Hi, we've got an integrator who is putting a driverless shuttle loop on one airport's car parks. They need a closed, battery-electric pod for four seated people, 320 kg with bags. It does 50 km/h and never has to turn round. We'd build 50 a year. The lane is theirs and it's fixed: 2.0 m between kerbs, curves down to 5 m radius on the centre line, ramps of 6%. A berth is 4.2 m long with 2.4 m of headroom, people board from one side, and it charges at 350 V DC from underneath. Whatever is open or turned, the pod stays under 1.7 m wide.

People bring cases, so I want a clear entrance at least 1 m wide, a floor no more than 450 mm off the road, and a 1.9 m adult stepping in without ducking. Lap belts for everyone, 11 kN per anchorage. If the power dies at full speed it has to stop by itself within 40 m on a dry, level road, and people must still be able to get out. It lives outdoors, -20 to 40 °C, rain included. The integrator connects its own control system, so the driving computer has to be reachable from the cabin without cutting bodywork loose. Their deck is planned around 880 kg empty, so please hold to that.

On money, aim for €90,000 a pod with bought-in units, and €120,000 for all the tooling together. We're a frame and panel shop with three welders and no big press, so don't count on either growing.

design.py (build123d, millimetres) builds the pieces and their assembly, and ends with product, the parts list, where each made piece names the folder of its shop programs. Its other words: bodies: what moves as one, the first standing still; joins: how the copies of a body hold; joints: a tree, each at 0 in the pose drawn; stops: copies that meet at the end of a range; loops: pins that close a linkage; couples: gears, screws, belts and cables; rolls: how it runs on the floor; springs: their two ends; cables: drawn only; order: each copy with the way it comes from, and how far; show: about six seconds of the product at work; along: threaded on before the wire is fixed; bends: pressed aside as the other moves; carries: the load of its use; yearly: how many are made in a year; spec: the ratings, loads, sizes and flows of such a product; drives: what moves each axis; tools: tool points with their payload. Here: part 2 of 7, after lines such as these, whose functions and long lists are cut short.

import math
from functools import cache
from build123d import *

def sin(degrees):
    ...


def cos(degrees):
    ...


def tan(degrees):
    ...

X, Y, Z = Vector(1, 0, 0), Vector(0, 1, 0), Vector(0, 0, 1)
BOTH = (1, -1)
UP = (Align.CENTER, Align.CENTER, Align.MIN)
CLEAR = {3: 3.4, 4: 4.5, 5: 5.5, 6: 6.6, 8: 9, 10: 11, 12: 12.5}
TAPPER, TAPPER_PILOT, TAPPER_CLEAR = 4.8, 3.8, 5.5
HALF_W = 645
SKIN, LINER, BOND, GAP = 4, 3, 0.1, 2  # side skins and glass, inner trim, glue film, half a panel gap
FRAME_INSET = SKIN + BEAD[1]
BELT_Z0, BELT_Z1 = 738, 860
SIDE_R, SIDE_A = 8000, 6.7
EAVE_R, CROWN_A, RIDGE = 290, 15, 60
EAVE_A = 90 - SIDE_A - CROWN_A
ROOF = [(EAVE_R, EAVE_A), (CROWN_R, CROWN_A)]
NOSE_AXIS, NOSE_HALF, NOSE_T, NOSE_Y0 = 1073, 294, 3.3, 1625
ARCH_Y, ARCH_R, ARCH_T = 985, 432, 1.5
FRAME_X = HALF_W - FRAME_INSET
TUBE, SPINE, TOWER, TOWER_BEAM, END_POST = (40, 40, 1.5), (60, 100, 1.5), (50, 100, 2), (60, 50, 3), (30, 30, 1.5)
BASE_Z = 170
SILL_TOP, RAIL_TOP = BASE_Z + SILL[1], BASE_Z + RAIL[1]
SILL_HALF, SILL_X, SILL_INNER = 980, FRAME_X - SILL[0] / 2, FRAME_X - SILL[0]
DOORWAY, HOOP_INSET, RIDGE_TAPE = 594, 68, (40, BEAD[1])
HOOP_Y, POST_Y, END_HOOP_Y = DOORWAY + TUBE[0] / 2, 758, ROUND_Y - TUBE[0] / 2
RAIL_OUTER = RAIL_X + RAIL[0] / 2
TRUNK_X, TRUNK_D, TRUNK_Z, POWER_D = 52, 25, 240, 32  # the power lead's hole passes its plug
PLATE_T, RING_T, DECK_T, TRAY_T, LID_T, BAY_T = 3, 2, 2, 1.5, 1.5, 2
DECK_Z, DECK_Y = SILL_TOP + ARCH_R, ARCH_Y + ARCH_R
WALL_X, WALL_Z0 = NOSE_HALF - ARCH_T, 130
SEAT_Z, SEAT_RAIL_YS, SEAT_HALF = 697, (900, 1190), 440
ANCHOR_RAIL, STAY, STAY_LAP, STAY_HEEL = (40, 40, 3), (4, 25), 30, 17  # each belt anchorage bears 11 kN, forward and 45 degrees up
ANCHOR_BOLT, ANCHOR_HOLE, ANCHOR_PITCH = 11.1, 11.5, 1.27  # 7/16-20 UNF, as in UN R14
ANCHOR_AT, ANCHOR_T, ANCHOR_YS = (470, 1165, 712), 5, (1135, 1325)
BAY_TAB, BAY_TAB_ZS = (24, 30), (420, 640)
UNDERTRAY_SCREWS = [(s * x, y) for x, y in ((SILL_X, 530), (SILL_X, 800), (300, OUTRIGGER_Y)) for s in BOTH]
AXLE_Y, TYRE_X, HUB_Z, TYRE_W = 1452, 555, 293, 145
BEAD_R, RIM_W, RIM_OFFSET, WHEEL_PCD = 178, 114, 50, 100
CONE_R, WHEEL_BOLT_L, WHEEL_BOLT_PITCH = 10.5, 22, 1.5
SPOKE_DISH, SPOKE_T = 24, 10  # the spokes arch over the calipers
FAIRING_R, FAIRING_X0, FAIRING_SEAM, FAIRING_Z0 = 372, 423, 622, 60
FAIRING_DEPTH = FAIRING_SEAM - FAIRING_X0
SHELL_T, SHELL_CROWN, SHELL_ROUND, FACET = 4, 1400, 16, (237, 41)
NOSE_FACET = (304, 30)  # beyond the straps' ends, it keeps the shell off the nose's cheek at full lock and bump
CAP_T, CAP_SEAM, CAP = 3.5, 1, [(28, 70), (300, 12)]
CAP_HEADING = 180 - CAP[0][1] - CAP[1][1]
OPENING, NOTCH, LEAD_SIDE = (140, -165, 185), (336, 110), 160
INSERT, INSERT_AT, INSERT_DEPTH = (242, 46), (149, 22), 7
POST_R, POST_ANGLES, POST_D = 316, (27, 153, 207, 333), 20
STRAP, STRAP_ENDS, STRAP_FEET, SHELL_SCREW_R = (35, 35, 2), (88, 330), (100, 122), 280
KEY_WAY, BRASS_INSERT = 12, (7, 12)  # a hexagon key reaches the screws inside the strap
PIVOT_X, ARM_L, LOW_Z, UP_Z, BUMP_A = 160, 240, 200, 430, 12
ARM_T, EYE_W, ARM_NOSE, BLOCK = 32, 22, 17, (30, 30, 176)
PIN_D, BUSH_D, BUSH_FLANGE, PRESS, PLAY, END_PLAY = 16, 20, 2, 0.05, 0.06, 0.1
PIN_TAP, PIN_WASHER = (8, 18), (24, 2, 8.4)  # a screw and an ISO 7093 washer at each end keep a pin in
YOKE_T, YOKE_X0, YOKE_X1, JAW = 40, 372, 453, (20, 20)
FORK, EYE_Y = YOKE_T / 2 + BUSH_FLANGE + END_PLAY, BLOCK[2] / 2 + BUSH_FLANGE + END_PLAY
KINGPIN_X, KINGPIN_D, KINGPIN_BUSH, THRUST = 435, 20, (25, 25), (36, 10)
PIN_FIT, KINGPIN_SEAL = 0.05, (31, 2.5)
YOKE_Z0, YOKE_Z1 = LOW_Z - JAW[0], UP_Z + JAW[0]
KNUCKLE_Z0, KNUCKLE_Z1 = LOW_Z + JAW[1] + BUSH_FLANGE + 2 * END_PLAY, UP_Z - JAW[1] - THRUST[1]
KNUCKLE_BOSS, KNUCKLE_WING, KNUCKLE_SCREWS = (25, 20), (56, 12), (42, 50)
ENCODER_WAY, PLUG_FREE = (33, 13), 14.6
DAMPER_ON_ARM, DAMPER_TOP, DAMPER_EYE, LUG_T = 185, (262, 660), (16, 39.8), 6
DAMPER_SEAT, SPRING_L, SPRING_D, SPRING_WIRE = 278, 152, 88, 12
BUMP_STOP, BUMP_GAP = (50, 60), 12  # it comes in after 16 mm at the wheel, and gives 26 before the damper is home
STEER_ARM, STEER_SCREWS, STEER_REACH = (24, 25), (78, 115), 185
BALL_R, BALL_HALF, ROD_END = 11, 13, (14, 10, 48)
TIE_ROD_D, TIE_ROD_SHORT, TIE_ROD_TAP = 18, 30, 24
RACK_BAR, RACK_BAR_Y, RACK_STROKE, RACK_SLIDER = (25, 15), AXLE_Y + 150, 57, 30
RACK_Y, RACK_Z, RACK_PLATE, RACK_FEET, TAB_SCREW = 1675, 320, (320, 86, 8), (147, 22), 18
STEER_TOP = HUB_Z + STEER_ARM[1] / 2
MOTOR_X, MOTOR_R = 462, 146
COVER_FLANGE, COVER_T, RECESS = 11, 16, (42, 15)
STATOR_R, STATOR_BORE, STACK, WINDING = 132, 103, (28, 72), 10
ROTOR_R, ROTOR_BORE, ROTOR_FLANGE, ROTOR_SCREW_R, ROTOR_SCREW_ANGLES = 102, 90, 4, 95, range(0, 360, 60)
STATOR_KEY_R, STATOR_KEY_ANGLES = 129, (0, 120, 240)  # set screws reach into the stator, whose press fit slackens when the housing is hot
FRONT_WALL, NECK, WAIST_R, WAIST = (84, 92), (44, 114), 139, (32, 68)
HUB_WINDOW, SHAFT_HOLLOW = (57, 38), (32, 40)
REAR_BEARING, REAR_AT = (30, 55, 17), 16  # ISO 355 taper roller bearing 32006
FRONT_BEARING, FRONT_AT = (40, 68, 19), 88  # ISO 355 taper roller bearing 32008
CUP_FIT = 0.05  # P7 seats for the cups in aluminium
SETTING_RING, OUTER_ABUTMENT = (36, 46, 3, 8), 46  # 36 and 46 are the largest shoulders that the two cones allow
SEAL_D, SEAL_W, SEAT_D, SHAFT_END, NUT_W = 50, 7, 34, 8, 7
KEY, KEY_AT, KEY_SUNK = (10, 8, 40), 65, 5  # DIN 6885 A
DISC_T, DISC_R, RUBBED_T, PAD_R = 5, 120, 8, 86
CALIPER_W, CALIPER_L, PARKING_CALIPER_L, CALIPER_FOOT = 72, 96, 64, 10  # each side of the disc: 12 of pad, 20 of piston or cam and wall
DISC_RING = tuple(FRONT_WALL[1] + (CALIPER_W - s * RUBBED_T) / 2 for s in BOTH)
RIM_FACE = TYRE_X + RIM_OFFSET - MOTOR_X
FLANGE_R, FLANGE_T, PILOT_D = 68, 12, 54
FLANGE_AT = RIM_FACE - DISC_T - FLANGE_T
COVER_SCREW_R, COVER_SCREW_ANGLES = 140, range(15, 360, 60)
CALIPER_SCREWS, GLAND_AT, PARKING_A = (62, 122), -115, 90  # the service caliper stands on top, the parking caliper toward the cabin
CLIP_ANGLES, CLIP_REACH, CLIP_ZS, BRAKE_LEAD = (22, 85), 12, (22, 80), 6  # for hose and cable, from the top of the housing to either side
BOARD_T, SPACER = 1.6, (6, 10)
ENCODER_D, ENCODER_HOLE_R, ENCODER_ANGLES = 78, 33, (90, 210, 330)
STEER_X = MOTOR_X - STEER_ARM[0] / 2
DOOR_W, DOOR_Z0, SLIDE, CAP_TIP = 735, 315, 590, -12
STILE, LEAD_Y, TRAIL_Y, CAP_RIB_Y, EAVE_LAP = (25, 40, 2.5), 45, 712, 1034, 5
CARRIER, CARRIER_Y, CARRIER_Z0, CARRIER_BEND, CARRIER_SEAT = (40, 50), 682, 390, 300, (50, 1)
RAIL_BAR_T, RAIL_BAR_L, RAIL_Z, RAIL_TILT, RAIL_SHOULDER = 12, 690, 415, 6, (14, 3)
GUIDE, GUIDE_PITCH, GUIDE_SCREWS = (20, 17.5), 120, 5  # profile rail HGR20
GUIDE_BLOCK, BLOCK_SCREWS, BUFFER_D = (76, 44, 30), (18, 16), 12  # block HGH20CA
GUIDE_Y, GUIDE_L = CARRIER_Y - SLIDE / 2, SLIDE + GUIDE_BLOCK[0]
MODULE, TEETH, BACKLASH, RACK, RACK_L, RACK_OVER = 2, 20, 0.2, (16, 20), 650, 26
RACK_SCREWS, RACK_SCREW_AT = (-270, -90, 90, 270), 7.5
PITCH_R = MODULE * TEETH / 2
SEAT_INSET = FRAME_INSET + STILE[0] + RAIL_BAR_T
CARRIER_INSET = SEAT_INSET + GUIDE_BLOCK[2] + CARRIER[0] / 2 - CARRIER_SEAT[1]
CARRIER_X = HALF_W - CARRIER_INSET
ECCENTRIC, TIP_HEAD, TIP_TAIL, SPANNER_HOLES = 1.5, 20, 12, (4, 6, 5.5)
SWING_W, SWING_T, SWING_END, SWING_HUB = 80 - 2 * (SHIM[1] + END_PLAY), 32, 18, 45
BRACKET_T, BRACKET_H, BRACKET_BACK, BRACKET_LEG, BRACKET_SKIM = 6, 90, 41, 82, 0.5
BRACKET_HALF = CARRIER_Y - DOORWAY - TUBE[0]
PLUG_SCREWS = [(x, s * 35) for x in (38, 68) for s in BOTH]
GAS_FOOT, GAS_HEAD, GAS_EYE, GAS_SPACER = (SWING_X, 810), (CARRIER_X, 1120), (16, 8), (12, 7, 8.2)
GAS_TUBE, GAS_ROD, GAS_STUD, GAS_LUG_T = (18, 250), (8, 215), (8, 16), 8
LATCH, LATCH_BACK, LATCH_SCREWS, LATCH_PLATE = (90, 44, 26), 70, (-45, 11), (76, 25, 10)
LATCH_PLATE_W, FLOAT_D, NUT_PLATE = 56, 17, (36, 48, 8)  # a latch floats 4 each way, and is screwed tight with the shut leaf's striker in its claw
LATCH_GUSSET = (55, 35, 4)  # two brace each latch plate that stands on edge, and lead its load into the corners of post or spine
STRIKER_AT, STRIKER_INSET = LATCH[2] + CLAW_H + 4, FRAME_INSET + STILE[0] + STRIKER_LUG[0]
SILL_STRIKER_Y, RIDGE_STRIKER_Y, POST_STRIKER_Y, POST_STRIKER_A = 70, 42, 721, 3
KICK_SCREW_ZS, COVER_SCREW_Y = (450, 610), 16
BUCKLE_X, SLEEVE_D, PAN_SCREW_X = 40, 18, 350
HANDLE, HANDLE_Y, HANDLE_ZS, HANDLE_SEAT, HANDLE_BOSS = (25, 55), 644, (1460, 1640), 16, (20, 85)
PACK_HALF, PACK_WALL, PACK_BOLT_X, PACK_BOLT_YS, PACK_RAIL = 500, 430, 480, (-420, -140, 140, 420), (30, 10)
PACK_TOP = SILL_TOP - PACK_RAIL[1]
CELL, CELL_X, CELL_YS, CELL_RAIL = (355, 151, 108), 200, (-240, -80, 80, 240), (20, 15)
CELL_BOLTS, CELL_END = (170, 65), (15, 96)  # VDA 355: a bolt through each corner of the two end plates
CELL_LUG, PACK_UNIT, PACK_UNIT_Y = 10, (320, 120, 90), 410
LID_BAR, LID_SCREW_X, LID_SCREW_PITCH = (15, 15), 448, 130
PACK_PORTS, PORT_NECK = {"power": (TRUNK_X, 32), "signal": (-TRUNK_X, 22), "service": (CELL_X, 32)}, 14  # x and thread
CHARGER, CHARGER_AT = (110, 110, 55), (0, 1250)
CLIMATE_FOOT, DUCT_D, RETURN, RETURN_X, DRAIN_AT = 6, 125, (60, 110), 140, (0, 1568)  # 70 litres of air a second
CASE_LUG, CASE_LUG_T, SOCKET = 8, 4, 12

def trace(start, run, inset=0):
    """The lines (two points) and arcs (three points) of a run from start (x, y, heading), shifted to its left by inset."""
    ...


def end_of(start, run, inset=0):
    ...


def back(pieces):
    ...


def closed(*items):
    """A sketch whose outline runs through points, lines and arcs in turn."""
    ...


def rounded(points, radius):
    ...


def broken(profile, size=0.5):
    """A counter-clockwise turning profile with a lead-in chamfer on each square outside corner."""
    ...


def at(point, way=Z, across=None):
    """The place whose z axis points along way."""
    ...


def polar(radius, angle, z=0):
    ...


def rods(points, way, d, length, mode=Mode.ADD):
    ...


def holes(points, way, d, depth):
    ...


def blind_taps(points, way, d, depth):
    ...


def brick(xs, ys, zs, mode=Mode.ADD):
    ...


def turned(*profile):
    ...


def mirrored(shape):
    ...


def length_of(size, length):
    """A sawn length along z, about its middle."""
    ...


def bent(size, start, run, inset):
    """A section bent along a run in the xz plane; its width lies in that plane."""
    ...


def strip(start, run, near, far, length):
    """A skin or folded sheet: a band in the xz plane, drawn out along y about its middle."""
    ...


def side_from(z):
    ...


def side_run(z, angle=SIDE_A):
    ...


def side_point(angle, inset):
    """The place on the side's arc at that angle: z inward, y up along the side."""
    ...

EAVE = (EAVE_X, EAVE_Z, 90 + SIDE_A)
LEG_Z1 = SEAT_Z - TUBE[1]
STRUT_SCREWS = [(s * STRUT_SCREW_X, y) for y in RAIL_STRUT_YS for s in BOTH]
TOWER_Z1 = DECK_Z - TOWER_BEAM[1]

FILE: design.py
def make_seat_leg():
    with BuildPart() as part:
        add(length_of(TUBE, LEG_Z1 - RAIL_TOP))
        holes([(0, -TUBE[1] / 2, z - (RAIL_TOP + LEG_Z1) / 2) for z in KICK_SCREW_ZS], Y, TAPPER_PILOT, TUBE[2])
    return part.part


def make_front_seat_rail():
    with BuildPart() as part:
        add(length_of(TUBE, 2 * SEAT_HALF))
        holes([(0, TUBE[1] / 2, s * PAN_SCREW_X) for s in BOTH], -Y, TAPPER_PILOT, TUBE[2])
    return part.part


def make_rear_seat_rail():
    with BuildPart() as part:
        add(length_of(ANCHOR_RAIL, 2 * WALL_X))
        holes([(0, -ANCHOR_RAIL[1] / 2, s * BUCKLE_X) for s in BOTH], Y, ANCHOR_HOLE, ANCHOR_RAIL[2])
        holes([(0, ANCHOR_RAIL[1] / 2, s * BUCKLE_X) for s in BOTH], -Y, SLEEVE_D + 0.5, ANCHOR_RAIL[2])
    return part.part


def make_seat_stay():
    """Cradles the buckles' rail and ties it to a suspension tower, level and along the belt's pull. Sketched in y and z."""
    front, rear = (SEAT_RAIL_YS[1] - s * ANCHOR_RAIL[0] / 2 for s in BOTH)
    seat, lap, chord, slant = SEAT_Z - ANCHOR_RAIL[1], AXLE_Y - TOWER[1] / 2 + STAY_LAP, TOWER_Z1 - STAY[1], STAY[1] / cos(45)
    heel = seat - STAY_HEEL
    foot, crotch = heel - (lap - rear), (rear + heel + slant - chord, chord)
    with BuildPart() as part:
        with BuildSketch() as sketch:
            add(closed((front, seat), (front, heel), (rear, heel), (lap, foot), (lap, foot + slant), crotch, (lap, chord), (lap, TOWER_Z1), (rear, TOWER_Z1), (rear, seat)))
            fillet(sketch.vertices().sort_by_distance((*crotch, 0))[0], 10)
        extrude(amount=STAY[0])
    return part.part


def make_belt_anchor():
    """Welded along the wheel arch; it takes a lap belt's reel. Sketched in y and z."""
    (_, y, z), (front, rear) = ANCHOR_AT, ANCHOR_YS
    arch = [(u, SILL_TOP + math.sqrt((ARCH_R + ARCH_T) ** 2 - (DECK_Y - u) ** 2)) for u in (front, (front + rear) / 2, rear)]
    with BuildPart() as part:
        extrude(closed(arch, (rear, arch[2][1] + 1), (y, z + 21), (front + 12, z + 21), (front, z + 9)), ANCHOR_T, dir=Z)
        holes([(y, z, 0)], Z, ANCHOR_HOLE, ANCHOR_T)
    return part.part


def make_bay_tab():
    with BuildPart() as part:
        Box(*BAY_TAB, PLATE_T, align=UP)
        holes([(0, 0, 0)], Z, 5, PLATE_T)
    return part.part


def make_handle_boss():
    with BuildPart() as part:
        Box(HANDLE_BOSS[0], HANDLE_BOSS[0], HANDLE_BOSS[1], align=UP)
        blind_taps([(0, 0, 0)], Z, 8, 20)
    return part.part


def make_latch_plate():
    """The striker's axis is z, and the way out is +x."""
    behind, before, thickness = LATCH_PLATE
    with BuildPart() as part:
        brick((-behind, before), (-LATCH_PLATE_W / 2, LATCH_PLATE_W / 2), (0, thickness))
        with BuildSketch(), Locations((LATCH_SCREWS[0], 0)):
            SlotCenterToCenter(2 * LATCH_SCREWS[1], FLOAT_D, rotation=90)
        extrude(amount=thickness, mode=Mode.SUBTRACT)
    return part.part


def make_latch_gusset():
    """Lies on a latch plate's edge, with its foot at x = 0 and the latch toward +y. The foot spans the door post."""
    (reach, foot, thickness), mid = LATCH_GUSSET, POST_STRIKER_Y + STRIKER_AT - POST_Y
    with BuildPart() as part:
        extrude(closed((0, mid - foot / 2), (reach, -LATCH_PLATE[2]), (reach, 0), (0, mid + foot / 2)), thickness)
    return part.part


def make_nut_plate():
    with BuildPart() as part:
        with BuildSketch():
            RectangleRounded(*NUT_PLATE[:2], 4)
        extrude(amount=NUT_PLATE[2])
        holes([(0, s * LATCH_SCREWS[1], 0) for s in BOTH], Z, 8, NUT_PLATE[2])
    return part.part


def lug(reach, nose, half, thickness, tap):
    """Its foot lies at x = reach."""
    with BuildPart() as part:
        extrude(closed((reach, -half), (reach, half), [(0, nose), (-nose, 0), (0, -nose)]), thickness)
        holes([(0, 0, 0)], Z, tap, thickness)
    return part.part


def make_gas_spring_lug():
    return lug(HALF_W - HOOP_INSET - TUBE[0] - GAS_FOOT[0], 12, 20, GAS_LUG_T, 6)


BRACKET_R = 2.5 * BRACKET_T
BRACKET_SIDE = [BRACKET_BACK + BRACKET_LEG - BRACKET_R, (BRACKET_R, 90)]
SWING_BRACKET = ((BRACKET_T, BRACKET_H), (BRACKET_LEG, BRACKET_HALF, 180), BRACKET_SIDE + [2 * (BRACKET_HALF - BRACKET_R)] + BRACKET_SIDE[::-1], BRACKET_T / 2)


def make_swing_bracket():
    """A U about the swing arm's pivot (the z axis), open toward +x; the plug drive is screwed to the leg at +z, which is milled after welding."""
    with BuildPart() as part:
        add(bent(*SWING_BRACKET))
        split(bisect_by=Plane.XY.offset(BRACKET_HALF - BRACKET_SKIM), keep=Keep.BOTTOM)
        holes([(0, 0, -BRACKET_HALF)], Z, BUSH_D, 2 * BRACKET_HALF)
        holes([(x, y, BRACKET_HALF) for x, y in PLUG_SCREWS], -Z, 6, BRACKET_T)
        holes([(-BRACKET_BACK, 0, s * COVER_SCREW_Y) for s in BOTH], X, 4, BRACKET_T)
    return part.part


def make_undertray():
    half = [(FRAME_X, PACK_HALF + 2), (FRAME_X, SILL_HALF), (RAIL_OUTER, SILL_HALF), (RAIL_OUTER, NOSE_Y0 - 25)]
    with BuildPart() as part:
        extrude(rounded(half + [(-x, y) for x, y in half[::-1]], 15), LINER)
        holes([(x, y, 0) for x, y in UNDERTRAY_SCREWS + STRUT_SCREWS], Z, TAPPER_CLEAR, LINER)
        holes([(*DRAIN_AT, 0)], Z, 14, LINER)
        with BuildSketch(), Locations(CHARGER_AT):
            RectangleRounded(CHARGER[0] + 4, CHARGER[1] + 4, 7)
        extrude(amount=LINER, mode=Mode.SUBTRACT)
    return part.part


# ======================================================================== battery
PACK_FLANGE_Z = PACK_TOP - LID_T
PACK_BEND = 2 * PLATE_T
PACK_SIDE = [PACK_HALF - PACK_WALL - PLATE_T, (PLATE_T, -90), PACK_FLANGE_Z - BASE_Z - 2 * PACK_BEND, (PACK_BEND, 90)]
BATTERY_TRAY = ((-PACK_HALF, PACK_FLANGE_Z - PLATE_T - BASE_Z, 0), PACK_SIDE + [2 * (PACK_WALL - PACK_BEND)] + PACK_SIDE[::-1], 0, PLATE_T)
CELL_RAIL_XS = [s * (CELL_X + t * CELL_BOLTS[0]) for s in BOTH for t in BOTH]
LID_SIDE_SCREWS = [(s * LID_SCREW_X, (k - 3.5) * LID_SCREW_PITCH) for s in BOTH for k in range(8)]
LID_BAR_XS, LID_BAR_Y = [(k - 3) * LID_SCREW_PITCH for k in range(7)], PACK_HALF - PLATE_T - LID_BAR[0] / 2
LID_SCREWS = LID_SIDE_SCREWS + [(x, s * LID_BAR_Y) for s in BOTH for x in LID_BAR_XS]
CLINCH_D = 6.4


def pack_bolts(z):
    return [(s * PACK_BOLT_X, y, z) for s in BOTH for y in PACK_BOLT_YS]


def make_battery_tray():
    with BuildPart() as part:
        add(strip(*BATTERY_TRAY, 2 * PACK_HALF))
        holes(pack_bolts(0), Z, CLEAR[8], PACK_TOP)
        holes([(x, y, 0) for x, y in LID_SIDE_SCREWS], Z, CLINCH_D, PACK_TOP)
    return part.part


def make_battery_end():
    half, height = PACK_WALL - PLATE_T, PACK_FLANGE_Z - BASE_Z - PLATE_T
    with BuildPart() as part:
        extrude(closed((4 - half, 0), (half - 4, 0), (half, 4), (half, height), (-half, height), (-half, 4)), PLATE_T)
        for x, thread in PACK_PORTS.values():
            holes([(x, TRUNK_Z - BASE_Z - PLATE_T, 0)], Z, thread + 0.5, PLATE_T)
    return part.part


def make_battery_lid():
    """Screwed down all round on a silicone gasket that is formed in place; the gasket is not drawn"""
    with BuildPart() as part:
        with BuildSketch():
            RectangleRounded(2 * PACK_HALF, 2 * PACK_HALF, 6)
        extrude(amount=LID_T)
        holes(pack_bolts(0), Z, CLEAR[8], LID_T)
        holes([(x, y, 0) for x, y in LID_SCREWS], Z, CLEAR[5], LID_T)
    return part.part


def make_module_rail():
    with BuildPart() as part:
        add(length_of(CELL_RAIL, 2 * (PACK_HALF - PLATE_T)))
        holes([(0, CELL_RAIL[1] / 2, y) for y in [y + s * CELL_BOLTS[1] for y in CELL_YS for s in BOTH] + [PACK_UNIT_Y, -PACK_UNIT_Y]], -Y, 6, CELL_RAIL[1])
    return part.part


def make_lid_bar():
    with BuildPart() as part:
        add(length_of(LID_BAR, 2 * (PACK_WALL - PLATE_T)))
        blind_taps([(0, LID_BAR[1] / 2, x) for x in LID_BAR_XS], -Y, 5, 10)
    return part.part


def make_battery_module():
    length, width, height = CELL
    with BuildPart() as part:
        Box(length - 2 * CELL_END[0], width, height, align=UP)
        Box(length, width, CELL_END[1], align=UP)
        holes([(a * CELL_BOLTS[0], b * CELL_BOLTS[1], 0) for a in BOTH for b in BOTH], Z, CLEAR[6], height)
    return part.part


def make_port(thread, d, length, mouth=0):
    """A fitting in the pack's wall, whose outside is z = 0. A seal lies in its flange, and a socket has a keyed mouth."""
    with BuildPart() as part:
        rods([(0, 0, 0)], -Z, thread, PORT_NECK)
        Cylinder(thread / 2 + 7, 4, align=UP)
        Cylinder(d / 2, length, align=UP)
        if mouth:
            holes([(0, 0, length)], -Z, mouth, length - 8)
            brick((-1.5, 1.5), (d / 2 - 1, d / 2 + 2), (4, length))
    return part.part


def make_grommet(bore, hole=TRUNK_D, wall=BAY_T):
    r, inner = hole / 2, bore / 2
    return turned((inner, -2), (r, -2), (r + 1.2, 0), (r, 0), (r, wall), (r + 3, wall), (r + 3, wall + 2), (inner, wall + 2))


def make_charging_socket():
    """Hangs face down; the depot's plug rises into it."""
    with BuildPart() as part:
        add(make_case(CHARGER))
        holes([(0, 0, CHARGER[2])], -Z, 80, 6)
    return part.part


def make_case(size, lug=CASE_LUG, lug_t=CASE_LUG_T, screw=5, fins=0, sockets=None):
    """A bought unit with a lug at each end, and cooling fins and sockets on top."""
    w, d, h = size
    with BuildPart() as part:
        with BuildSketch():
            RectangleRounded(w, d, 5)
        extrude(amount=h)
        brick((-w / 2 - 2 * lug, w / 2 + 2 * lug), (-15, 15), (0, lug_t))
        holes([(s * (w / 2 + lug), 0, 0) for s in BOTH], Z, CLEAR[screw], lug_t)
        if fins:
            with Locations((0, 0, h)), GridLocations(w / (fins + 1), 0, fins, 1):
                Box(w / (fins + 1) - 4, d, 24, mode=Mode.SUBTRACT)
        for x, y, across in (sockets or {}).values():
            rods([(x, y, h - SOCKET)], Z, across, 2 * SOCKET)
            brick((x - 1, x + 1), (y, y + across / 2 + 1.5), (h - SOCKET, h + SOCKET))
    return part.part


# ======================================================================== suspension and steering
def damper_length(angle):
    return math.dist(DAMPER_TOP, (PIVOT_X + DAMPER_ON_ARM * cos(angle), LOW_Z + DAMPER_ON_ARM * sin(angle)))


DAMPER_L = damper_length(0)
PISTON_AT, PISTON_T = 220, 14
BUMP_STOP_AT = DAMPER_SEAT + SPRING_L - BUMP_STOP[1]
TIE_INNER = Vector(STEER_X - ARM_L, RACK_BAR_Y - AXLE_Y, STEER_TOP + BALL_HALF)
TIE_OUTER = Vector(STEER_X, STEER_REACH, STEER_TOP + BALL_HALF)
TIE_L = (TIE_OUTER - TIE_INNER).length
TIE_ROD_L = round(TIE_L - 2 * TIE_ROD_SHORT)
WISHBONE_HALF = [(32, EYE_Y), (-ARM_NOSE, EYE_Y), (-ARM_NOSE, EYE_Y + EYE_W), (45, EYE_Y + EYE_W), (160, FORK + EYE_W),
                 (ARM_L + ARM_NOSE, FORK + EYE_W), (ARM_L + ARM_NOSE, FORK), (ARM_L - 20, FORK), (ARM_L - 38, YOKE_T / 2), (160, YOKE_T / 2), (65, 72)]


def make_wishbone():
    """Upper and lower arms are alike; the inner pivot is the y axis."""
    outline = WISHBONE_HALF + [(x, -y) for x, y in WISHBONE_HALF[::-1]]
    with BuildPart() as part:
        with BuildSketch(Plane.XY.offset(-ARM_T / 2)) as sketch:
            add(closed(*outline))
            fillet(sketch.vertices().filter_by_position(Axis.X, 0, ARM_L), 9)
            fillet(sketch.vertices().filter_by(lambda v: not -ARM_NOSE + 1 < v.X < ARM_L), 2)
        extrude(amount=ARM_T)
        holes([(x, -ARM_L, 0) for x in (0, ARM_L)], Y, BUSH_D, 2 * ARM_L)
        holes([(DAMPER_ON_ARM, -ARM_L, 0)], Y, CLEAR[12], 2 * ARM_L)
    return part.part


def make_yoke():
    """Carries the kingpin between the wishbones' tips. Sketched in x and z, about the kingpin at hub height."""
    x0, x1, throat = YOKE_X0 - KINGPIN_X, YOKE_X1 - KINGPIN_X, PIVOT_X + ARM_L - KINGPIN_X
    z0, z1, jaw0, jaw1 = YOKE_Z0 - HUB_Z, YOKE_Z1 - HUB_Z, LOW_Z + JAW[1] - HUB_Z, UP_Z - JAW[1] - HUB_Z
    with BuildPart() as part:
        with BuildSketch(Plane.XY.offset(-YOKE_T / 2)) as sketch:
            add(closed((x0, z0), (x1, z0), (x1, jaw0), (throat, jaw0), (throat, jaw1), (x1, jaw1), (x1, z1), (x0, z1)))
            fillet(sketch.vertices().filter_by(lambda v: v.X < 0), 9)
            fillet(sketch.vertices().filter_by(lambda v: v.X > 0), 2)
        extrude(amount=YOKE_T)
        holes([(throat, z - HUB_Z, -YOKE_T / 2) for z in (LOW_Z, UP_Z)], Z, PIN_D + PIN_FIT, YOKE_T)
        holes([(0, z0, 0)], Y, KINGPIN_D + PIN_FIT, z1 - z0)
        holes([(0, UP_Z - HUB_Z, YOKE_T / 2)], -Z, 8, YOKE_T / 2)
        holes([(throat, z0, 0)], Y, 6, JAW[0])
        holes([(throat, z1, 0)], -Y, 6, JAW[0])
    return part.part


def pin_profile(d, length):
    return broken([(0, 0), (d / 2, 0), (d / 2, length), (0, length)], 1)


def tapped_pin(profile, d, depth):
    with BuildPart() as part:
        revolve(Plane.XZ * closed(*profile), Axis.Z)
        blind_taps([(0, 0, 0)], Z, d, depth)
        blind_taps([(0, 0, max(z for _, z in profile))], -Z, d, depth)
    return part.part


WISHBONE_PIN_HALF = EYE_Y + EYE_W + 2 * END_PLAY
KINGPIN, WISHBONE_PIN = pin_profile(KINGPIN_D, YOKE_Z1 - YOKE_Z0), pin_profile(PIN_D, 2 * WISHBONE_PIN_HALF)
KNUCKLE_POINTS = [(a * KNUCKLE_SCREWS[0], b * KNUCKLE_SCREWS[1]) for a in BOTH for b in BOTH]
NIPPLE_Y = 25


def make_kingpin():
    return tapped_pin(KINGPIN, *PIN_TAP)


def make_wishbone_pin():
    return tapped_pin(WISHBONE_PIN, *PIN_TAP)


def make_knuckle():
    """In the motor's coordinates: x along the vehicle, y up, z outward from the cover's back. Bedded in flange sealant, it closes the encoder's recess."""
    ys, pin = (KNUCKLE_Z0 - HUB_Z, KNUCKLE_Z1 - HUB_Z), KINGPIN_X - MOTOR_X
    with BuildPart() as part:
        brick((-KNUCKLE_WING[0], KNUCKLE_WING[0]), ys, (-KNUCKLE_WING[1], 0))
        brick((-KNUCKLE_BOSS[0], KNUCKLE_BOSS[0]), ys, (pin - KNUCKLE_BOSS[1], 0))
        holes([(0, ys[0], pin)], Y, KINGPIN_BUSH[0], ys[1] - ys[0])
        holes([(x, y, 0) for x, y in KNUCKLE_POINTS], -Z, CLEAR[10], KNUCKLE_WING[1])
        holes([(s * ENCODER_WAY[0], 0, 0) for s in BOTH], -Z, ENCODER_WAY[1], KNUCKLE_WING[1])
        holes([(KNUCKLE_BOSS[0], NIPPLE_Y, pin)], -X, 6, KNUCKLE_BOSS[0])
    return part.part


STEER_ARM_ENDS = (STEER_SCREWS[0] - 16, STEER_REACH + 16)


def make_steering_arm():
    with BuildPart() as part:
        add(length_of(STEER_ARM, STEER_ARM_ENDS[1] - STEER_ARM_ENDS[0]))
        holes([(-STEER_ARM[0] / 2, 0, u - sum(STEER_ARM_ENDS) / 2) for u in STEER_SCREWS], X, CLEAR[10], STEER_ARM[0])
        holes([(0, -STEER_ARM[1] / 2, STEER_REACH - sum(STEER_ARM_ENDS) / 2)], Y, 10, STEER_ARM[1])
    return part.part


TIE_ROD = pin_profile(TIE_ROD_D, TIE_ROD_L)


def make_tie_rod():
    return tapped_pin(TIE_ROD, 10, TIE_ROD_TAP)


def make_rack_bar():
    with BuildPart() as part:
        add(length_of(RACK_BAR, 2 * TIE_INNER.X + 28))
        holes([(0, -RACK_BAR[1] / 2, s * x) for x in (TIE_INNER.X, TAB_SCREW) for s in BOTH], Y, 10, RACK_BAR[1])
    return part.part


def make_rod_end():
    r, width, reach = ROD_END
    with BuildPart() as part:
        Cylinder(r, width)
        rods([(r - 2, 0, 0)], X, 9.8, 8)
        rods([(r + 5, 0, 0)], X, 10, reach - r - 5)
        Sphere(BALL_R + 0.05, mode=Mode.SUBTRACT)
    return part.part


def make_rod_end_ball():
    with BuildPart() as part:
        Sphere(BALL_R)
        Cylinder(7, 2 * BALL_HALF)
        Cylinder(5.1, 2 * BALL_HALF, mode=Mode.SUBTRACT)
    return part.part


def make_rack_housing():
    foot, room, tab = RAIL_TOP + RACK_PLATE[2] - RACK_Z, RACK_SLIDER + RACK_STROKE, STEER_TOP - RACK_Z
    with BuildPart() as part:
        rods([(-120, 0, 0)], X, 64, 240)
        rods([(-90, 0, 78)], X, 80, 180)
        with BuildSketch(Plane.YZ.offset(90)), Locations((0, 39)):
            SlotCenterToCenter(78, 76, rotation=90)
        extrude(amount=30)
        brick((-RACK_PLATE[0] / 2, RACK_PLATE[0] / 2), (-34, 34), (foot, foot + 12))
        rods([(-90, 0, 78)], -X, 26, SOCKET)
        rods([(120, 0, 78)], X, 66, 32)  # the holding brake, on the motor's shaft
        holes([(-room, 0, 0)], X, 48, 2 * room)
        brick((-room, room), (-40, 0), (tab - 0.5, tab + 16.5), Mode.SUBTRACT)
        holes([(a * RACK_FEET[0], b * RACK_FEET[1], foot) for a in BOTH for b in BOTH], Z, CLEAR[8], 12)
    return part.part

def make_rack_slider():
    tab, bar = STEER_TOP - RACK_Z, RACK_BAR_Y - RACK_Y
    with BuildPart() as part:
        rods([(-RACK_SLIDER, 0, 0)], X, 47.9, 2 * RACK_SLIDER)
        brick((-RACK_SLIDER, RACK_SLIDER), (bar - RACK_BAR[0] / 2, 0), (tab, tab + 16))
        holes([(s * TAB_SCREW, bar, tab) for s in BOTH], Z, CLEAR[10], 16)
    return part.part


def damper_eye(z):
    r, width = DAMPER_EYE
    rods([(0, -width / 2, z)], Y, 2 * r, width)
    holes([(0, -width / 2, z)], Y, 12.1, width)


def make_damper_body():
    """Along z from the lower eye; the piston meets the ends of its bore at full bump and droop."""
    low, high = PISTON_AT + damper_length(BUMP_A) - DAMPER_L, PISTON_AT + PISTON_T + damper_length(-BUMP_A) - DAMPER_L
    seat, top = DAMPER_SEAT - 8, BUMP_STOP_AT - BUMP_GAP
    with BuildPart() as part:
        revolve(Plane.XZ * closed((0, 10), (10, 10), (10, 24), (18, 30), (18, seat), (SPRING_D / 2 + 2, seat), (SPRING_D / 2 + 2, DAMPER_SEAT), (18, DAMPER_SEAT),
                                  (18, top - 4), (BUMP_STOP[0] / 2 + 1, top - 4), (BUMP_STOP[0] / 2 + 1, top), (7.05, top), (7.05, high), (15, high), (15, low), (0, low)), Axis.Z)
        damper_eye(0)
    return part.part


def make_damper_rod():
    seat = DAMPER_SEAT + SPRING_L
    with BuildPart() as part:
        revolve(Plane.XZ * closed((0, PISTON_AT), (14.95, PISTON_AT), (14.95, PISTON_AT + PISTON_T), (7, PISTON_AT + PISTON_T), (7, seat), (SPRING_D / 2 + 2, seat),
                                  (SPRING_D / 2 + 2, seat + 6), (10, seat + 8), (10, DAMPER_L - 10), (0, DAMPER_L - 10)), Axis.Z)
        damper_eye(DAMPER_L)
    return part.part


def make_coil_spring():
    r = SPRING_D / 2
    return turned((r - SPRING_WIRE, 0), (r, 0), (r, SPRING_L), (r - SPRING_WIRE, SPRING_L))


def make_bump_stop():
    r, length = BUMP_STOP[0] / 2, BUMP_STOP[1]
    return turned((7, 0), (r - 9, 0), (r - 4, 12), (r - 8, 20), (r, 32), (r - 4, 40), (r, 48), (r, length), (7, length))


def make_grease_nipple():
    with BuildPart() as part:
        hexagon(7, 0, 3)
        revolve(Plane.XZ * closed((0, -5.5), (3, -5.5), (3, 3), (2.2, 4), (2.2, 6), (3.25, 8), (2.2, 10), (0, 10)), Axis.Z)
    return part.part


def make_bush(bore, outside, length):
    """Flange from z = 0 down, sleeve up."""
    r, big = (bore + PLAY) / 2, (outside + PRESS) / 2
    return turned(*broken([(r, -BUSH_FLANGE), (big + 3, -BUSH_FLANGE), (big + 3, 0), (big, 0), (big, length), (r, length)], 0.4))


# ======================================================================== wheel motor
REAR_END, FRONT_END = REAR_AT + REAR_BEARING[2], FRONT_AT + FRONT_BEARING[2]
REAR_SEAT, FRONT_SEAT = (REAR_BEARING[1] - CUP_FIT) / 2, (FRONT_BEARING[1] - CUP_FIT) / 2
O_RING, O_RING_CORNER = 2, 2.8
HOUSING = broken([(STATOR_R + O_RING_CORNER, COVER_FLANGE), (MOTOR_R, COVER_FLANGE), (MOTOR_R, FRONT_WALL[1]), (NECK[0], FRONT_WALL[1]), NECK, (FRONT_SEAT, NECK[1]),
                  (FRONT_SEAT, FRONT_AT), (30.5, FRONT_AT), (30.5, FRONT_WALL[0]), (STATOR_R - 4, FRONT_WALL[0]), (STATOR_R - 4, STACK[1]), (STATOR_R, STACK[1]),
                  (STATOR_R, COVER_FLANGE + O_RING_CORNER)])
COVER = broken([(RECESS[0], 0), (MOTOR_R, 0), (MOTOR_R, COVER_FLANGE), (STATOR_R - PRESS, COVER_FLANGE), (STATOR_R - PRESS, COVER_T), (52, COVER_T), (52, 28), (38, 28), (38, REAR_END + 5),
                (25, REAR_END + 5), (25, REAR_END), (REAR_SEAT, REAR_END), (REAR_SEAT, RECESS[1]), RECESS])
MAGNET, HOLDER = (6, 3), (18, 12)  # magnetised across its diameter; the aluminium holder keeps it 6 mm from the steel
HOLDER_R, POCKET_R = HOLDER[0] / 2 - 0.03, MAGNET[0] / 2 + 0.025
MAGNET_HOLDER = [(POCKET_R, 0), (HOLDER_R, 0), (HOLDER_R, HOLDER[1] - 0.5), (HOLDER_R - 0.5, HOLDER[1]), (0, HOLDER[1]), (0, MAGNET[1]), (POCKET_R, MAGNET[1])]
HUB_AT, SHAFT_TOP = REAR_END + SETTING_RING[3], RIM_FACE + 12
RING_BORE = REAR_BEARING[0] / 2 + 0.05
RING = [(RING_BORE, 0), (SETTING_RING[0] / 2, 0), (SETTING_RING[0] / 2, SETTING_RING[2]), (SETTING_RING[1] / 2, SETTING_RING[2]), (SETTING_RING[1] / 2, SETTING_RING[3]), (RING_BORE, SETTING_RING[3])]
SHAFT = broken([(0, SHAFT_END), (REAR_BEARING[0] / 2, SHAFT_END), (REAR_BEARING[0] / 2, HUB_AT + 1), (SEAT_D / 2 - 0.01, HUB_AT + 1), (SEAT_D / 2 - 0.01, FRONT_AT + 1),
                (FRONT_BEARING[0] / 2, FRONT_AT + 1), (FRONT_BEARING[0] / 2, FRONT_END), (SEAL_D / 2, FRONT_END), (SEAL_D / 2, FLANGE_AT), (FLANGE_R, FLANGE_AT), (FLANGE_R, FLANGE_AT + FLANGE_T),
                (PILOT_D / 2, FLANGE_AT + FLANGE_T), (PILOT_D / 2, SHAFT_TOP), (0, SHAFT_TOP)])
ROTOR_HUB = broken([(SEAT_D / 2, HUB_AT), (ROTOR_BORE - 0.03, HUB_AT), (ROTOR_BORE - 0.03, STACK[1]), (ROTOR_R - 1, STACK[1]),
                    (ROTOR_R - 1, STACK[1] + ROTOR_FLANGE), (OUTER_ABUTMENT / 2, STACK[1] + ROTOR_FLANGE), (OUTER_ABUTMENT / 2, FRONT_AT), (SEAT_D / 2, FRONT_AT)])
KEYWAY_TO = SEAT_D / 2 + 3.3
WHEEL_BOLT_ANGLES, STACK_MIDDLE = range(45, 360, 90), sum(STACK) / 2
ROTOR_POINTS = [polar(ROTOR_SCREW_R, a, STACK[1]) for a in ROTOR_SCREW_ANGLES]


def make_motor_housing():
    with BuildPart() as part:
        revolve(Plane.XZ * closed(*HOUSING), Axis.Z)
        revolve(Plane.XZ * closed((WAIST_R, WAIST[0]), (MOTOR_R + 1, WAIST[0]), (MOTOR_R + 1, WAIST[1]), (WAIST_R, WAIST[1])), Axis.Z, mode=Mode.SUBTRACT)
        blind_taps([polar(COVER_SCREW_R, a, COVER_FLANGE) for a in COVER_SCREW_ANGLES], Z, 6, 16)
        blind_taps([Vector(s * CALIPER_SCREWS[0], CALIPER_SCREWS[1], FRONT_WALL[1]).rotate(Axis.Z, a) for s in BOTH for a in (0, PARKING_A, -PARKING_A)], -Z, 8, 17)
        for a in STATOR_KEY_ANGLES:
            holes([polar(MOTOR_R, a, STACK_MIDDLE)], polar(-1, a), 8, MOTOR_R - STATOR_KEY_R)
        for a in [90 + s * angle for angle in CLIP_ANGLES for s in BOTH]:
            blind_taps([polar(MOTOR_R, a, z) for z in CLIP_ZS], polar(-1, a), 5, 9)
    return part.part


def make_motor_cover():
    """Turned half round for the other hand, so that the steering arm lies toward the nose and the gland away from it."""
    with BuildPart() as part:
        revolve(Plane.XZ * closed(*COVER), Axis.Z)
        holes([polar(COVER_SCREW_R, a) for a in COVER_SCREW_ANGLES], Z, CLEAR[6], COVER_FLANGE)
        holes([(x, y, 0) for x, y in KNUCKLE_POINTS] + [(u, 0, 0) for u in STEER_SCREWS], Z, 10, COVER_T)
        holes([polar(r, a) for r in STRAP_FEET for a in POST_ANGLES], Z, 6, COVER_T)
        holes([(GLAND_AT, 0, 0)], Z, 20, COVER_T)
        blind_taps([polar(ENCODER_HOLE_R, a, RECESS[1]) for a in ENCODER_ANGLES], Z, 3, 9.5)
    return part.part


def make_hub_shaft():
    with BuildPart() as part:
        revolve(Plane.XZ * closed(*SHAFT), Axis.Z)
        holes([polar(WHEEL_PCD / 2, a, FLANGE_AT) for a in WHEEL_BOLT_ANGLES], Z, 12, FLANGE_T)
        holes([(0, 0, SHAFT_END)], Z, *HOLDER)
        holes([(0, 0, SHAFT_TOP)], -Z, *SHAFT_HOLLOW)
        with BuildSketch(Plane.YZ.offset(SEAT_D / 2 - KEY_SUNK)), Locations((0, KEY_AT)):
            SlotOverall(KEY[2], KEY[0], rotation=90)
        extrude(amount=KEY[1], mode=Mode.SUBTRACT)
    return part.part


def make_rotor_hub():
    with BuildPart() as part:
        revolve(Plane.XZ * closed(*ROTOR_HUB), Axis.Z)
        holes([polar(HUB_WINDOW[0], a) for a in range(0, 360, 45)], Z, HUB_WINDOW[1], FRONT_AT)
        holes(ROTOR_POINTS, Z, CLEAR[5], ROTOR_FLANGE)
        brick((0, KEYWAY_TO), (-KEY[0] / 2, KEY[0] / 2), (0, FRONT_AT), Mode.SUBTRACT)
    return part.part


def make_setting_ring():
    """Ground to the measured stack, so that the bearings have 0.02 to 0.05 of end play with the lock nut tight on the rotor hub."""
    return turned(*RING)


def make_magnet_holder():
    return turned(*MAGNET_HOLDER)


CLIP_RISE = BRAKE_LEAD / 2 + 1


def make_lead_clip():
    """Its screw is the z axis, and the lead runs along y."""
    with BuildPart() as part:
        brick((-6, CLIP_REACH), (-6, 6), (0, 1))
        rods([(CLIP_REACH, -6, CLIP_RISE)], Y, 2 * CLIP_RISE + 0.4, 12)
        holes([(CLIP_REACH, -6, CLIP_RISE)], Y, BRAKE_LEAD, 12)
        holes([(0, 0, 0)], Z, CLEAR[5], 1)
    return part.part


def make_encoder_board():
    with BuildPart() as part:
        Cylinder(ENCODER_D / 2, BOARD_T, align=UP)
        holes([polar(ENCODER_HOLE_R, a) for a in ENCODER_ANGLES], Z, 3.2, BOARD_T)
    return part.part


def make_key():
    with BuildPart() as part:
        with BuildSketch(Plane.YZ):
            SlotOverall(KEY[2] - 0.1, KEY[0] - 0.02, rotation=90)
        extrude(amount=KEY[1])
    return part.part


def make_stator():
    r, bore, (a, b) = STATOR_R + 0.04, STATOR_BORE, STACK
    with BuildPart() as part:
        revolve(Plane.XZ * closed((bore, a), (bore + 3, a), (bore + 5, a - WINDING), (r - 7, a - WINDING), (r - 5, a), (r, a), (r, b), (r - 5, b), (r - 7, b + WINDING),
                                  (bore + 5, b + WINDING), (bore + 3, b), (bore, b)), Axis.Z)
        with Locations((0, 0, STACK_MIDDLE)), PolarLocations(bore, 36, 5):
            Box(4, 3, b - a, mode=Mode.SUBTRACT)
        for angle in STATOR_KEY_ANGLES:
            holes([polar(STATOR_KEY_R, angle, STACK_MIDDLE)], polar(1, angle), 8.2, 5)
    return part.part


def make_rotor():
    with BuildPart() as part:
        revolve(Plane.XZ * closed((ROTOR_BORE, STACK[0]), (ROTOR_R, STACK[0]), (ROTOR_R, STACK[1]), (ROTOR_BORE, STACK[1])), Axis.Z)
        with Locations((0, 0, STACK_MIDDLE)), PolarLocations(ROTOR_R, 30, 6):
            Box(8, 2, STACK[1] - STACK[0], mode=Mode.SUBTRACT)
        holes(ROTOR_POINTS, -Z, 5, 11)
    return part.part


def make_bearing_cup(size):
    """The cup's back face, which lies on the shoulder, is z = 0."""
    r, width = size[1] / 2, size[2]
    return turned(*broken([(r - 3.5, 0), (r, 0), (r, 0.8 * width), (r - 1.5, 0.8 * width)], 0.4))


def make_bearing_cone(size):
    bore, r, width = size[0] / 2 - 0.005, size[1] / 2, size[2]
    return turned((bore, 0), (bore + 6, 0), (bore + 6, 1), (r - 3.4, 1), (r - 1.6, 0.8 * width), (r - 1.6, width - 1), (bore + 6, width - 1), (bore + 6, width), (bore, width))


def make_shaft_seal():
    r, big = SEAL_D / 2, FRONT_BEARING[1] / 2
    return turned((r - 0.02, 2), (r + 2, 5), (big - 2, 5), (big - 2, 0), (big, 0), (big, SEAL_W), (r + 0.5, SEAL_W), (r - 0.02, 4))


def make_lock_nut():
    with BuildPart() as part:
        Cylinder(22.5, NUT_W, align=UP)
        Cylinder(REAR_BEARING[0] / 2, NUT_W, align=UP, mode=Mode.SUBTRACT)
        with PolarLocations(22.5, 4):
            Box(4, 5, NUT_W, align=UP, mode=Mode.SUBTRACT)
    return part.part


def make_o_ring(bore, cord):
    with BuildPart() as part:
        Torus((bore + cord) / 2, cord / 2)
    return part.part


def make_gland():
    with BuildPart() as part:
        with BuildSketch():
            RegularPolygon(12, 6, major_radius=False, rotation=30)
        extrude(amount=5)
        rods([(0, 0, -8)], Z, 20, 30)
        holes([(0, 0, -8)], Z, 12.5, 30)
    return part.part


def make_brake_disc():
    hat, pilot = RIM_FACE - DISC_T, PILOT_D / 2 + 0.1
    with BuildPart() as part:
        revolve(Plane.XZ * closed((FLANGE_R + 1, DISC_RING[0]), (DISC_R, DISC_RING[0]), (DISC_R, DISC_RING[1]), (FLANGE_R + 6, DISC_RING[1]), (FLANGE_R + 6, RIM_FACE),
                                  (pilot, RIM_FACE), (pilot, hat), (FLANGE_R + 1, hat)), Axis.Z)
        holes([polar(WHEEL_PCD / 2, a, hat) for a in WHEEL_BOLT_ANGLES], Z, 13, DISC_T)
    return part.part


def caliper(length):
    """A fixed caliper over the disc's edge at +y. Its inner half runs out into two feet on the housing's face, where hose or cable enters."""
    face, (u, v) = FRONT_WALL[1], CALIPER_SCREWS
    foot, top, r = face + CALIPER_FOOT, face + CALIPER_W, MOTOR_R + 4
    with BuildPart() as part:
        brick((-length / 2, length / 2), (PAD_R, r + 10), (face, top))
        brick((-u - 12, u + 12), (v - 12, r + 10), (face, DISC_RING[0] - 4))
        revolve(Plane.XZ * closed((0, face), (r + 6, face), (r + 6, foot), (r, foot + 6), (r, top - 6), (r - 6, top), (0, top)), Axis.Z, mode=Mode.INTERSECT)
        holes([(0, 0, DISC_RING[0] - 0.3)], Z, 2 * DISC_R + 4, RUBBED_T + 0.6)
        holes([(s * u, v, face) for s in BOTH], Z, CLEAR[8], CALIPER_FOOT)
        holes([(s * u, v, foot) for s in BOTH], Z, 15, CALIPER_W)
    return part.part


def make_caliper():
    return caliper(CALIPER_L)


def make_parking_caliper():
    return caliper(PARKING_CALIPER_L)


RIM_SEATS = (TYRE_X - MOTOR_X - RIM_W / 2, TYRE_X - MOTOR_X + RIM_W / 2)
RIM_T, VALVE_R = 13, 152
CONE_H = (CONE_R - 6) / tan(30)


def make_rim():
    (a, b), r, pilot, spoke = RIM_SEATS, BEAD_R, PILOT_D / 2 + 0.1, RIM_FACE + SPOKE_DISH
    with BuildPart() as part:
        revolve(Plane.XZ * closed((r + 17, a - 5), (r + 17, a), (r, a), (r, 105), (r - 15, 112), (r - 15, 135), (r, 141), (r, b), (r + 17, b), (r + 17, b + 5), (r - 4, b + 5),
                                  (r - 16, spoke + SPOKE_T), (72, spoke + SPOKE_T), (64, RIM_FACE + RIM_T), (pilot, RIM_FACE + RIM_T), (pilot, RIM_FACE), (72, RIM_FACE), (82, spoke),
                                  (r - 26, spoke), (r - 20, spoke - 6), (r - 20, 110), (r - 4, 102), (r - 4, a - 5)), Axis.Z)
        holes([polar(WHEEL_PCD / 2, angle, RIM_FACE) for angle in WHEEL_BOLT_ANGLES], Z, 13, RIM_T)
        with Locations(*[polar(WHEEL_PCD / 2, angle, RIM_FACE + RIM_T - CONE_H) for angle in WHEEL_BOLT_ANGLES]):
            Cone(6, CONE_R, CONE_H, align=UP, mode=Mode.SUBTRACT)
        holes([polar(118, angle, spoke) for angle in range(0, 360, 45)], Z, 60, SPOKE_T)
        rods([(VALVE_R, 0, spoke + SPOKE_T / 2)], -X, 8, 20)
    return part.part


def make_wheel_bolt():
    """The cone's large end is z = 0."""
    with BuildPart() as part:
        revolve(Plane.XZ * closed((0, -CONE_H - WHEEL_BOLT_L), (6, -CONE_H - WHEEL_BOLT_L), (6, -CONE_H), (CONE_R, 0), (CONE_R, 2), (0, 2)), Axis.Z)
        hexagon(17, 2, 11)
    return part.part


def make_tyre():
    middle, seat, half = TYRE_X - MOTOR_X, RIM_W / 2, TYRE_W / 2
    outer = [[(BEAD_R, seat), (BEAD_R + 18, seat)], [(BEAD_R + 18, seat), (240, half), (HUB_Z - 16, half - 13)], [(HUB_Z - 16, half - 13), (HUB_Z - 4, half - 23), (HUB_Z, half - 36)]]
    inner = [[(HUB_Z - 13, half - 36), (240, half - 7), (BEAD_R + 20, seat - 10)], [(BEAD_R + 20, seat - 10), (BEAD_R, seat - 10)]]
    near = [[(r, middle + w) for r, w in piece] for piece in inner + outer]
    far = [[(r, middle - w) for r, w in piece] for piece in back(inner + outer)]
    with BuildPart() as part:
        revolve(Plane.XZ * closed(*near, *far), Axis.Z)
        for w in (-24, 0, 24):
            revolve(Plane.XZ * closed((HUB_Z - 7, middle + w - 4), (HUB_Z + 1, middle + w - 4), (HUB_Z + 1, middle + w + 4), (HUB_Z - 7, middle + w + 4)), Axis.Z, mode=Mode.SUBTRACT)
    return part.part


# ======================================================================== wheel fairings
FAIRING_LOW = FAIRING_Z0 - HUB_Z
CAP_START = (FAIRING_R, 0, CAP_HEADING)
CAP_H = end_of(CAP_START, CAP)[1]


@cache
def shell_body(inset, below=10):
    """The drum with its slanted facets, z inward from the seam; the nose lies toward -x."""
    turn = math.degrees(below / SHELL_CROWN)
    start = end_of((FAIRING_R, 0, 93), [(SHELL_CROWN, 360 - turn)])
    wall = trace(start, [(SHELL_CROWN, 10 + turn)], inset)
    top = FAIRING_DEPTH - inset
    with BuildPart() as part:
        revolve(Plane.XZ * closed((0, wall[0][0][1]), *wall, (0, wall[0][-1][1])), Axis.Z)
        for plane, (knee, slope) in ((Plane.YZ, FACET), (Plane.YZ.rotated((0, 0, 90)), NOSE_FACET)):
            knee -= inset * tan(slope / 2)
            extrude(plane * closed((-500, top), (knee, top), (500, top - (500 - knee) * tan(slope)), (500, 300), (-500, 300)), 500, both=True, mode=Mode.SUBTRACT)
        fillet(part.edges().filter_by(lambda e: e.bounding_box().min.Z > 20), SHELL_ROUND - inset)
    return part.part


def shell_opening():
    (half, low, high), (reach, notch) = OPENING, NOTCH
    return rounded([(LEAD_SIDE, low), (LEAD_SIDE, high), (-half, high), (-half, notch), (16 - reach, notch), (-reach, 0), (16 - reach, -notch), (-half, -notch), (-half, low)], 20)


def make_fairing_shell_right():
    with BuildPart() as part:
        add(shell_body(0))
        add(shell_body(SHELL_T, 20), mode=Mode.SUBTRACT)
        brick((-500, 500), (FAIRING_LOW, 500), (0, 500), Mode.INTERSECT)
        extrude(shell_opening(), FAIRING_DEPTH + 1, mode=Mode.SUBTRACT)
        holes([polar(SHELL_SCREW_R, a, FAIRING_DEPTH) for a in POST_ANGLES], -Z, TAPPER_CLEAR, 10)
        holes([polar(POST_R, a, FAIRING_DEPTH) for a in POST_ANGLES], -Z, KEY_WAY, 10)
    return part.part


def make_fairing_shell_left():
    return mirrored(make_fairing_shell_right())


def cap_body(inset):
    edge = trace(CAP_START, CAP, inset)
    (r, z), top = edge[0][0], edge[-1][-1][1]
    return turned((0, -10), (r + (z + 10) * tan(CAP_HEADING - 90), -10), *edge, (0, top))


def make_fairing_cap_right():
    with BuildPart() as part:
        add(cap_body(0))
        add(cap_body(CAP_T), mode=Mode.SUBTRACT)
        brick((-500, 500), (FAIRING_LOW, 500), (CAP_SEAM, 500), Mode.INTERSECT)
        with BuildSketch(), Locations(INSERT_AT):
            SlotOverall(*INSERT)
        extrude(amount=CAP_H + 1, mode=Mode.SUBTRACT)
    return part.part


def make_fairing_cap_left():
    return mirrored(make_fairing_cap_right())


def make_fairing_insert():
    with BuildPart() as part:
        with BuildSketch(Plane.XY.offset(-INSERT_DEPTH)):
            SlotOverall(INSERT[0] - 2 * BOND, INSERT[1] - 2 * BOND)
        extrude(amount=INSERT_DEPTH + 0.5)
        with BuildSketch(Plane.XY.offset(2 - INSERT_DEPTH)):
            SlotOverall(INSERT[0] - 8, INSERT[1] - 8)
        extrude(amount=INSERT_DEPTH, mode=Mode.SUBTRACT)
        rods([(s * (INSERT[0] - INSERT[1]) / 2, 0, 2 - INSERT_DEPTH) for s in BOTH], Z, 18, 4)
        holes([(0, 0, -INSERT_DEPTH)], Z, TRUNK_D, 2)  # the tyre's valve is reached through it
    return part.part


POST_SLOPE = math.degrees(math.asin((POST_R - end_of(CAP_START, CAP)[0]) / (CAP[1][0] - CAP_T)))
POST_ZS = (MOTOR_X - FAIRING_SEAM, CAP_H - CAP[1][0] + (CAP[1][0] - CAP_T) * cos(POST_SLOPE) - 2 * BOND)


def make_fairing_post():
    """Bonded into the cap, to whose slope its end is sawn"""
    with BuildPart() as part:
        rods([(0, 0, POST_ZS[0])], Z, POST_D, CAP_H - POST_ZS[0])
        split(bisect_by=Plane((0, 0, POST_ZS[1]), z_dir=(sin(POST_SLOPE), 0, cos(POST_SLOPE))), keep=Keep.BOTTOM)
        holes([(0, 0, POST_ZS[0])], Z, BRASS_INSERT[0], BRASS_INSERT[1] + 2)
    return part.part


def make_fairing_strap():
    """A spoke from the motor cover: motor and cap lie on its +x side, the shell on the other"""
    half, wall, mid = STRAP[0] / 2, STRAP[2], sum(STRAP_ENDS) / 2
    with BuildPart() as part:
        add(length_of(STRAP, STRAP_ENDS[1] - STRAP_ENDS[0]))
        holes([(half, 0, r - mid) for r in (*STRAP_FEET, POST_R)], -X, CLEAR[6], wall)
        holes([(-half, 0, r - mid) for r in (*STRAP_FEET, POST_R)], X, KEY_WAY, wall)
        holes([(-half, 0, SHELL_SCREW_R - mid)], X, TAPPER_PILOT, wall)
    return part.part


# ======================================================================== doors
STILE_Z0, STILE_INSET = DOOR_Z0 + 5, FRAME_INSET + STILE[0] / 2
LEAD_STILE = (STILE, side_from(STILE_Z0), side_run(STILE_Z0) + ROOF, STILE_INSET)
TRAIL_STILE = (STILE, side_from(STILE_Z0), side_run(STILE_Z0) + [(EAVE_R, EAVE_LAP)], STILE_INSET)
CAP_RIB = (STILE, end_of(EAVE, [(EAVE_R, EAVE_LAP)]), [(EAVE_R, EAVE_A - EAVE_LAP), ROOF[1]], STILE_INSET)
CARRIER_KNEE = BELT_Z1 + (SIDE_R - CARRIER_INSET) * tan(RAIL_TILT / 2)
CARRIER_TRIM = CARRIER_BEND * tan(RAIL_TILT / 2)
CARRIER_POST = (CARRIER, (CARRIER_X, CARRIER_Z0, 90), [CARRIER_KNEE - CARRIER_Z0 - CARRIER_TRIM, (CARRIER_BEND, RAIL_TILT), CARRIER_KNEE - BELT_Z1 - CARRIER_TRIM + CARRIER_SEAT[0] / 2], 0)
HALF_STILE = STILE[1] / 2
BOTTOM_RAIL, EAVE_RAIL, TIP_RAIL = (LEAD_Y + HALF_STILE, TRAIL_Y - HALF_STILE), (LEAD_Y + HALF_STILE, CAP_RIB_Y - HALF_STILE), (LEAD_Y - HALF_STILE, CAP_RIB_Y + HALF_STILE)
RAIL_SEATS = [at((HALF_W - SEAT_INSET, 0, RAIL_Z), -X, -Y), side_point(RAIL_TILT, SEAT_INSET)]  # z inward, y up, x along the rail
LOWER_BAR, UPPER_BAR = (70, RAIL_BAR_T), (40, RAIL_BAR_T)
LOWER_BAR_UP = (LOWER_BAR[0] - GUIDE_BLOCK[1]) / 2
GUIDE_POINTS = [(k - (GUIDE_SCREWS - 1) / 2) * GUIDE_PITCH for k in range(GUIDE_SCREWS)]
BUFFER_POINTS = [s * (GUIDE_L + BUFFER_D) / 2 for s in BOTH]
BLOCK_POINTS = [(a * BLOCK_SCREWS[0], b * BLOCK_SCREWS[1]) for a in BOTH for b in BOTH]
CARRIER_BACK = GUIDE_BLOCK[2] + CARRIER[0] - CARRIER_SEAT[1]
PINION_AT, PINION_HUB, PINION_SHAFT, PINION_SCREW = 1, (12, 28), 10, 22.5
PINION_BLANK = [(PINION_SHAFT / 2, PINION_AT), (PITCH_R + MODULE, PINION_AT), (PITCH_R + MODULE, RACK[0]), (PINION_HUB[0], RACK[0]), (PINION_HUB[0], PINION_HUB[1] - 0.5),
                (PINION_HUB[0] - 0.5, PINION_HUB[1]), (PINION_SHAFT / 2, PINION_HUB[1])]
RACK_GAPS = 101
CROSS_PIN, PILOT_BORE = 6, 20
PIVOT_PIN = pin_profile(PIN_D, 2 * BRACKET_HALF)
SWING_FORK = CARRIER[1] / 2 + BUSH_FLANGE + END_PLAY
SET_SCREW_Y, TIP_END = (SWING_FORK + SWING_W / 2) / 2, SWING_W / 2 - SWING_FORK
TIP_PIN = [(TIP_TAIL, ECCENTRIC, 0, TIP_END), (PIN_D, 0, TIP_END, SWING_W - TIP_END), (TIP_HEAD, ECCENTRIC, SWING_W - TIP_END, SWING_W)]  # diameter, x, from, to


def make_lead_stile():
    return bent(*LEAD_STILE)


def make_trailing_stile():
    return bent(*TRAIL_STILE)


def make_cap_rib():
    return bent(*CAP_RIB)


def make_door_bottom_rail():
    return length_of(STILE, BOTTOM_RAIL[1] - BOTTOM_RAIL[0])


def make_cap_eave_rail():
    return length_of(STILE, EAVE_RAIL[1] - EAVE_RAIL[0])


def make_cap_tip_rail():
    return length_of(STILE, TIP_RAIL[1] - TIP_RAIL[0])


SHOULDER_AT = (GUIDE[0] / 2 - LOWER_BAR_UP, GUIDE[0] / 2 - LOWER_BAR_UP + RAIL_SHOULDER[0])


def make_lower_rail_bar():
    """Its seats are milled on the welded leaf. The lower rail lies against the shoulder, and the upper is lined up to it."""
    with BuildPart() as part:
        add(length_of(LOWER_BAR, RAIL_BAR_L))
        brick(SHOULDER_AT, (0, RAIL_BAR_T / 2 + RAIL_SHOULDER[1]), (-RAIL_BAR_L / 2, RAIL_BAR_L / 2))
        holes([(-LOWER_BAR_UP, RAIL_BAR_T / 2, u) for u in GUIDE_POINTS + BUFFER_POINTS], -Y, 5, RAIL_BAR_T)
        holes([(RACK_OVER + RACK_SCREW_AT - LOWER_BAR_UP, RAIL_BAR_T / 2, u) for u in RACK_SCREWS], -Y, 5, RAIL_BAR_T)
    return part.part


def make_upper_rail_bar():
    with BuildPart() as part:
        add(length_of(UPPER_BAR, RAIL_BAR_L))
        holes([(0, RAIL_BAR_T / 2, u) for u in GUIDE_POINTS + BUFFER_POINTS], -Y, 5, RAIL_BAR_T)
    return part.part
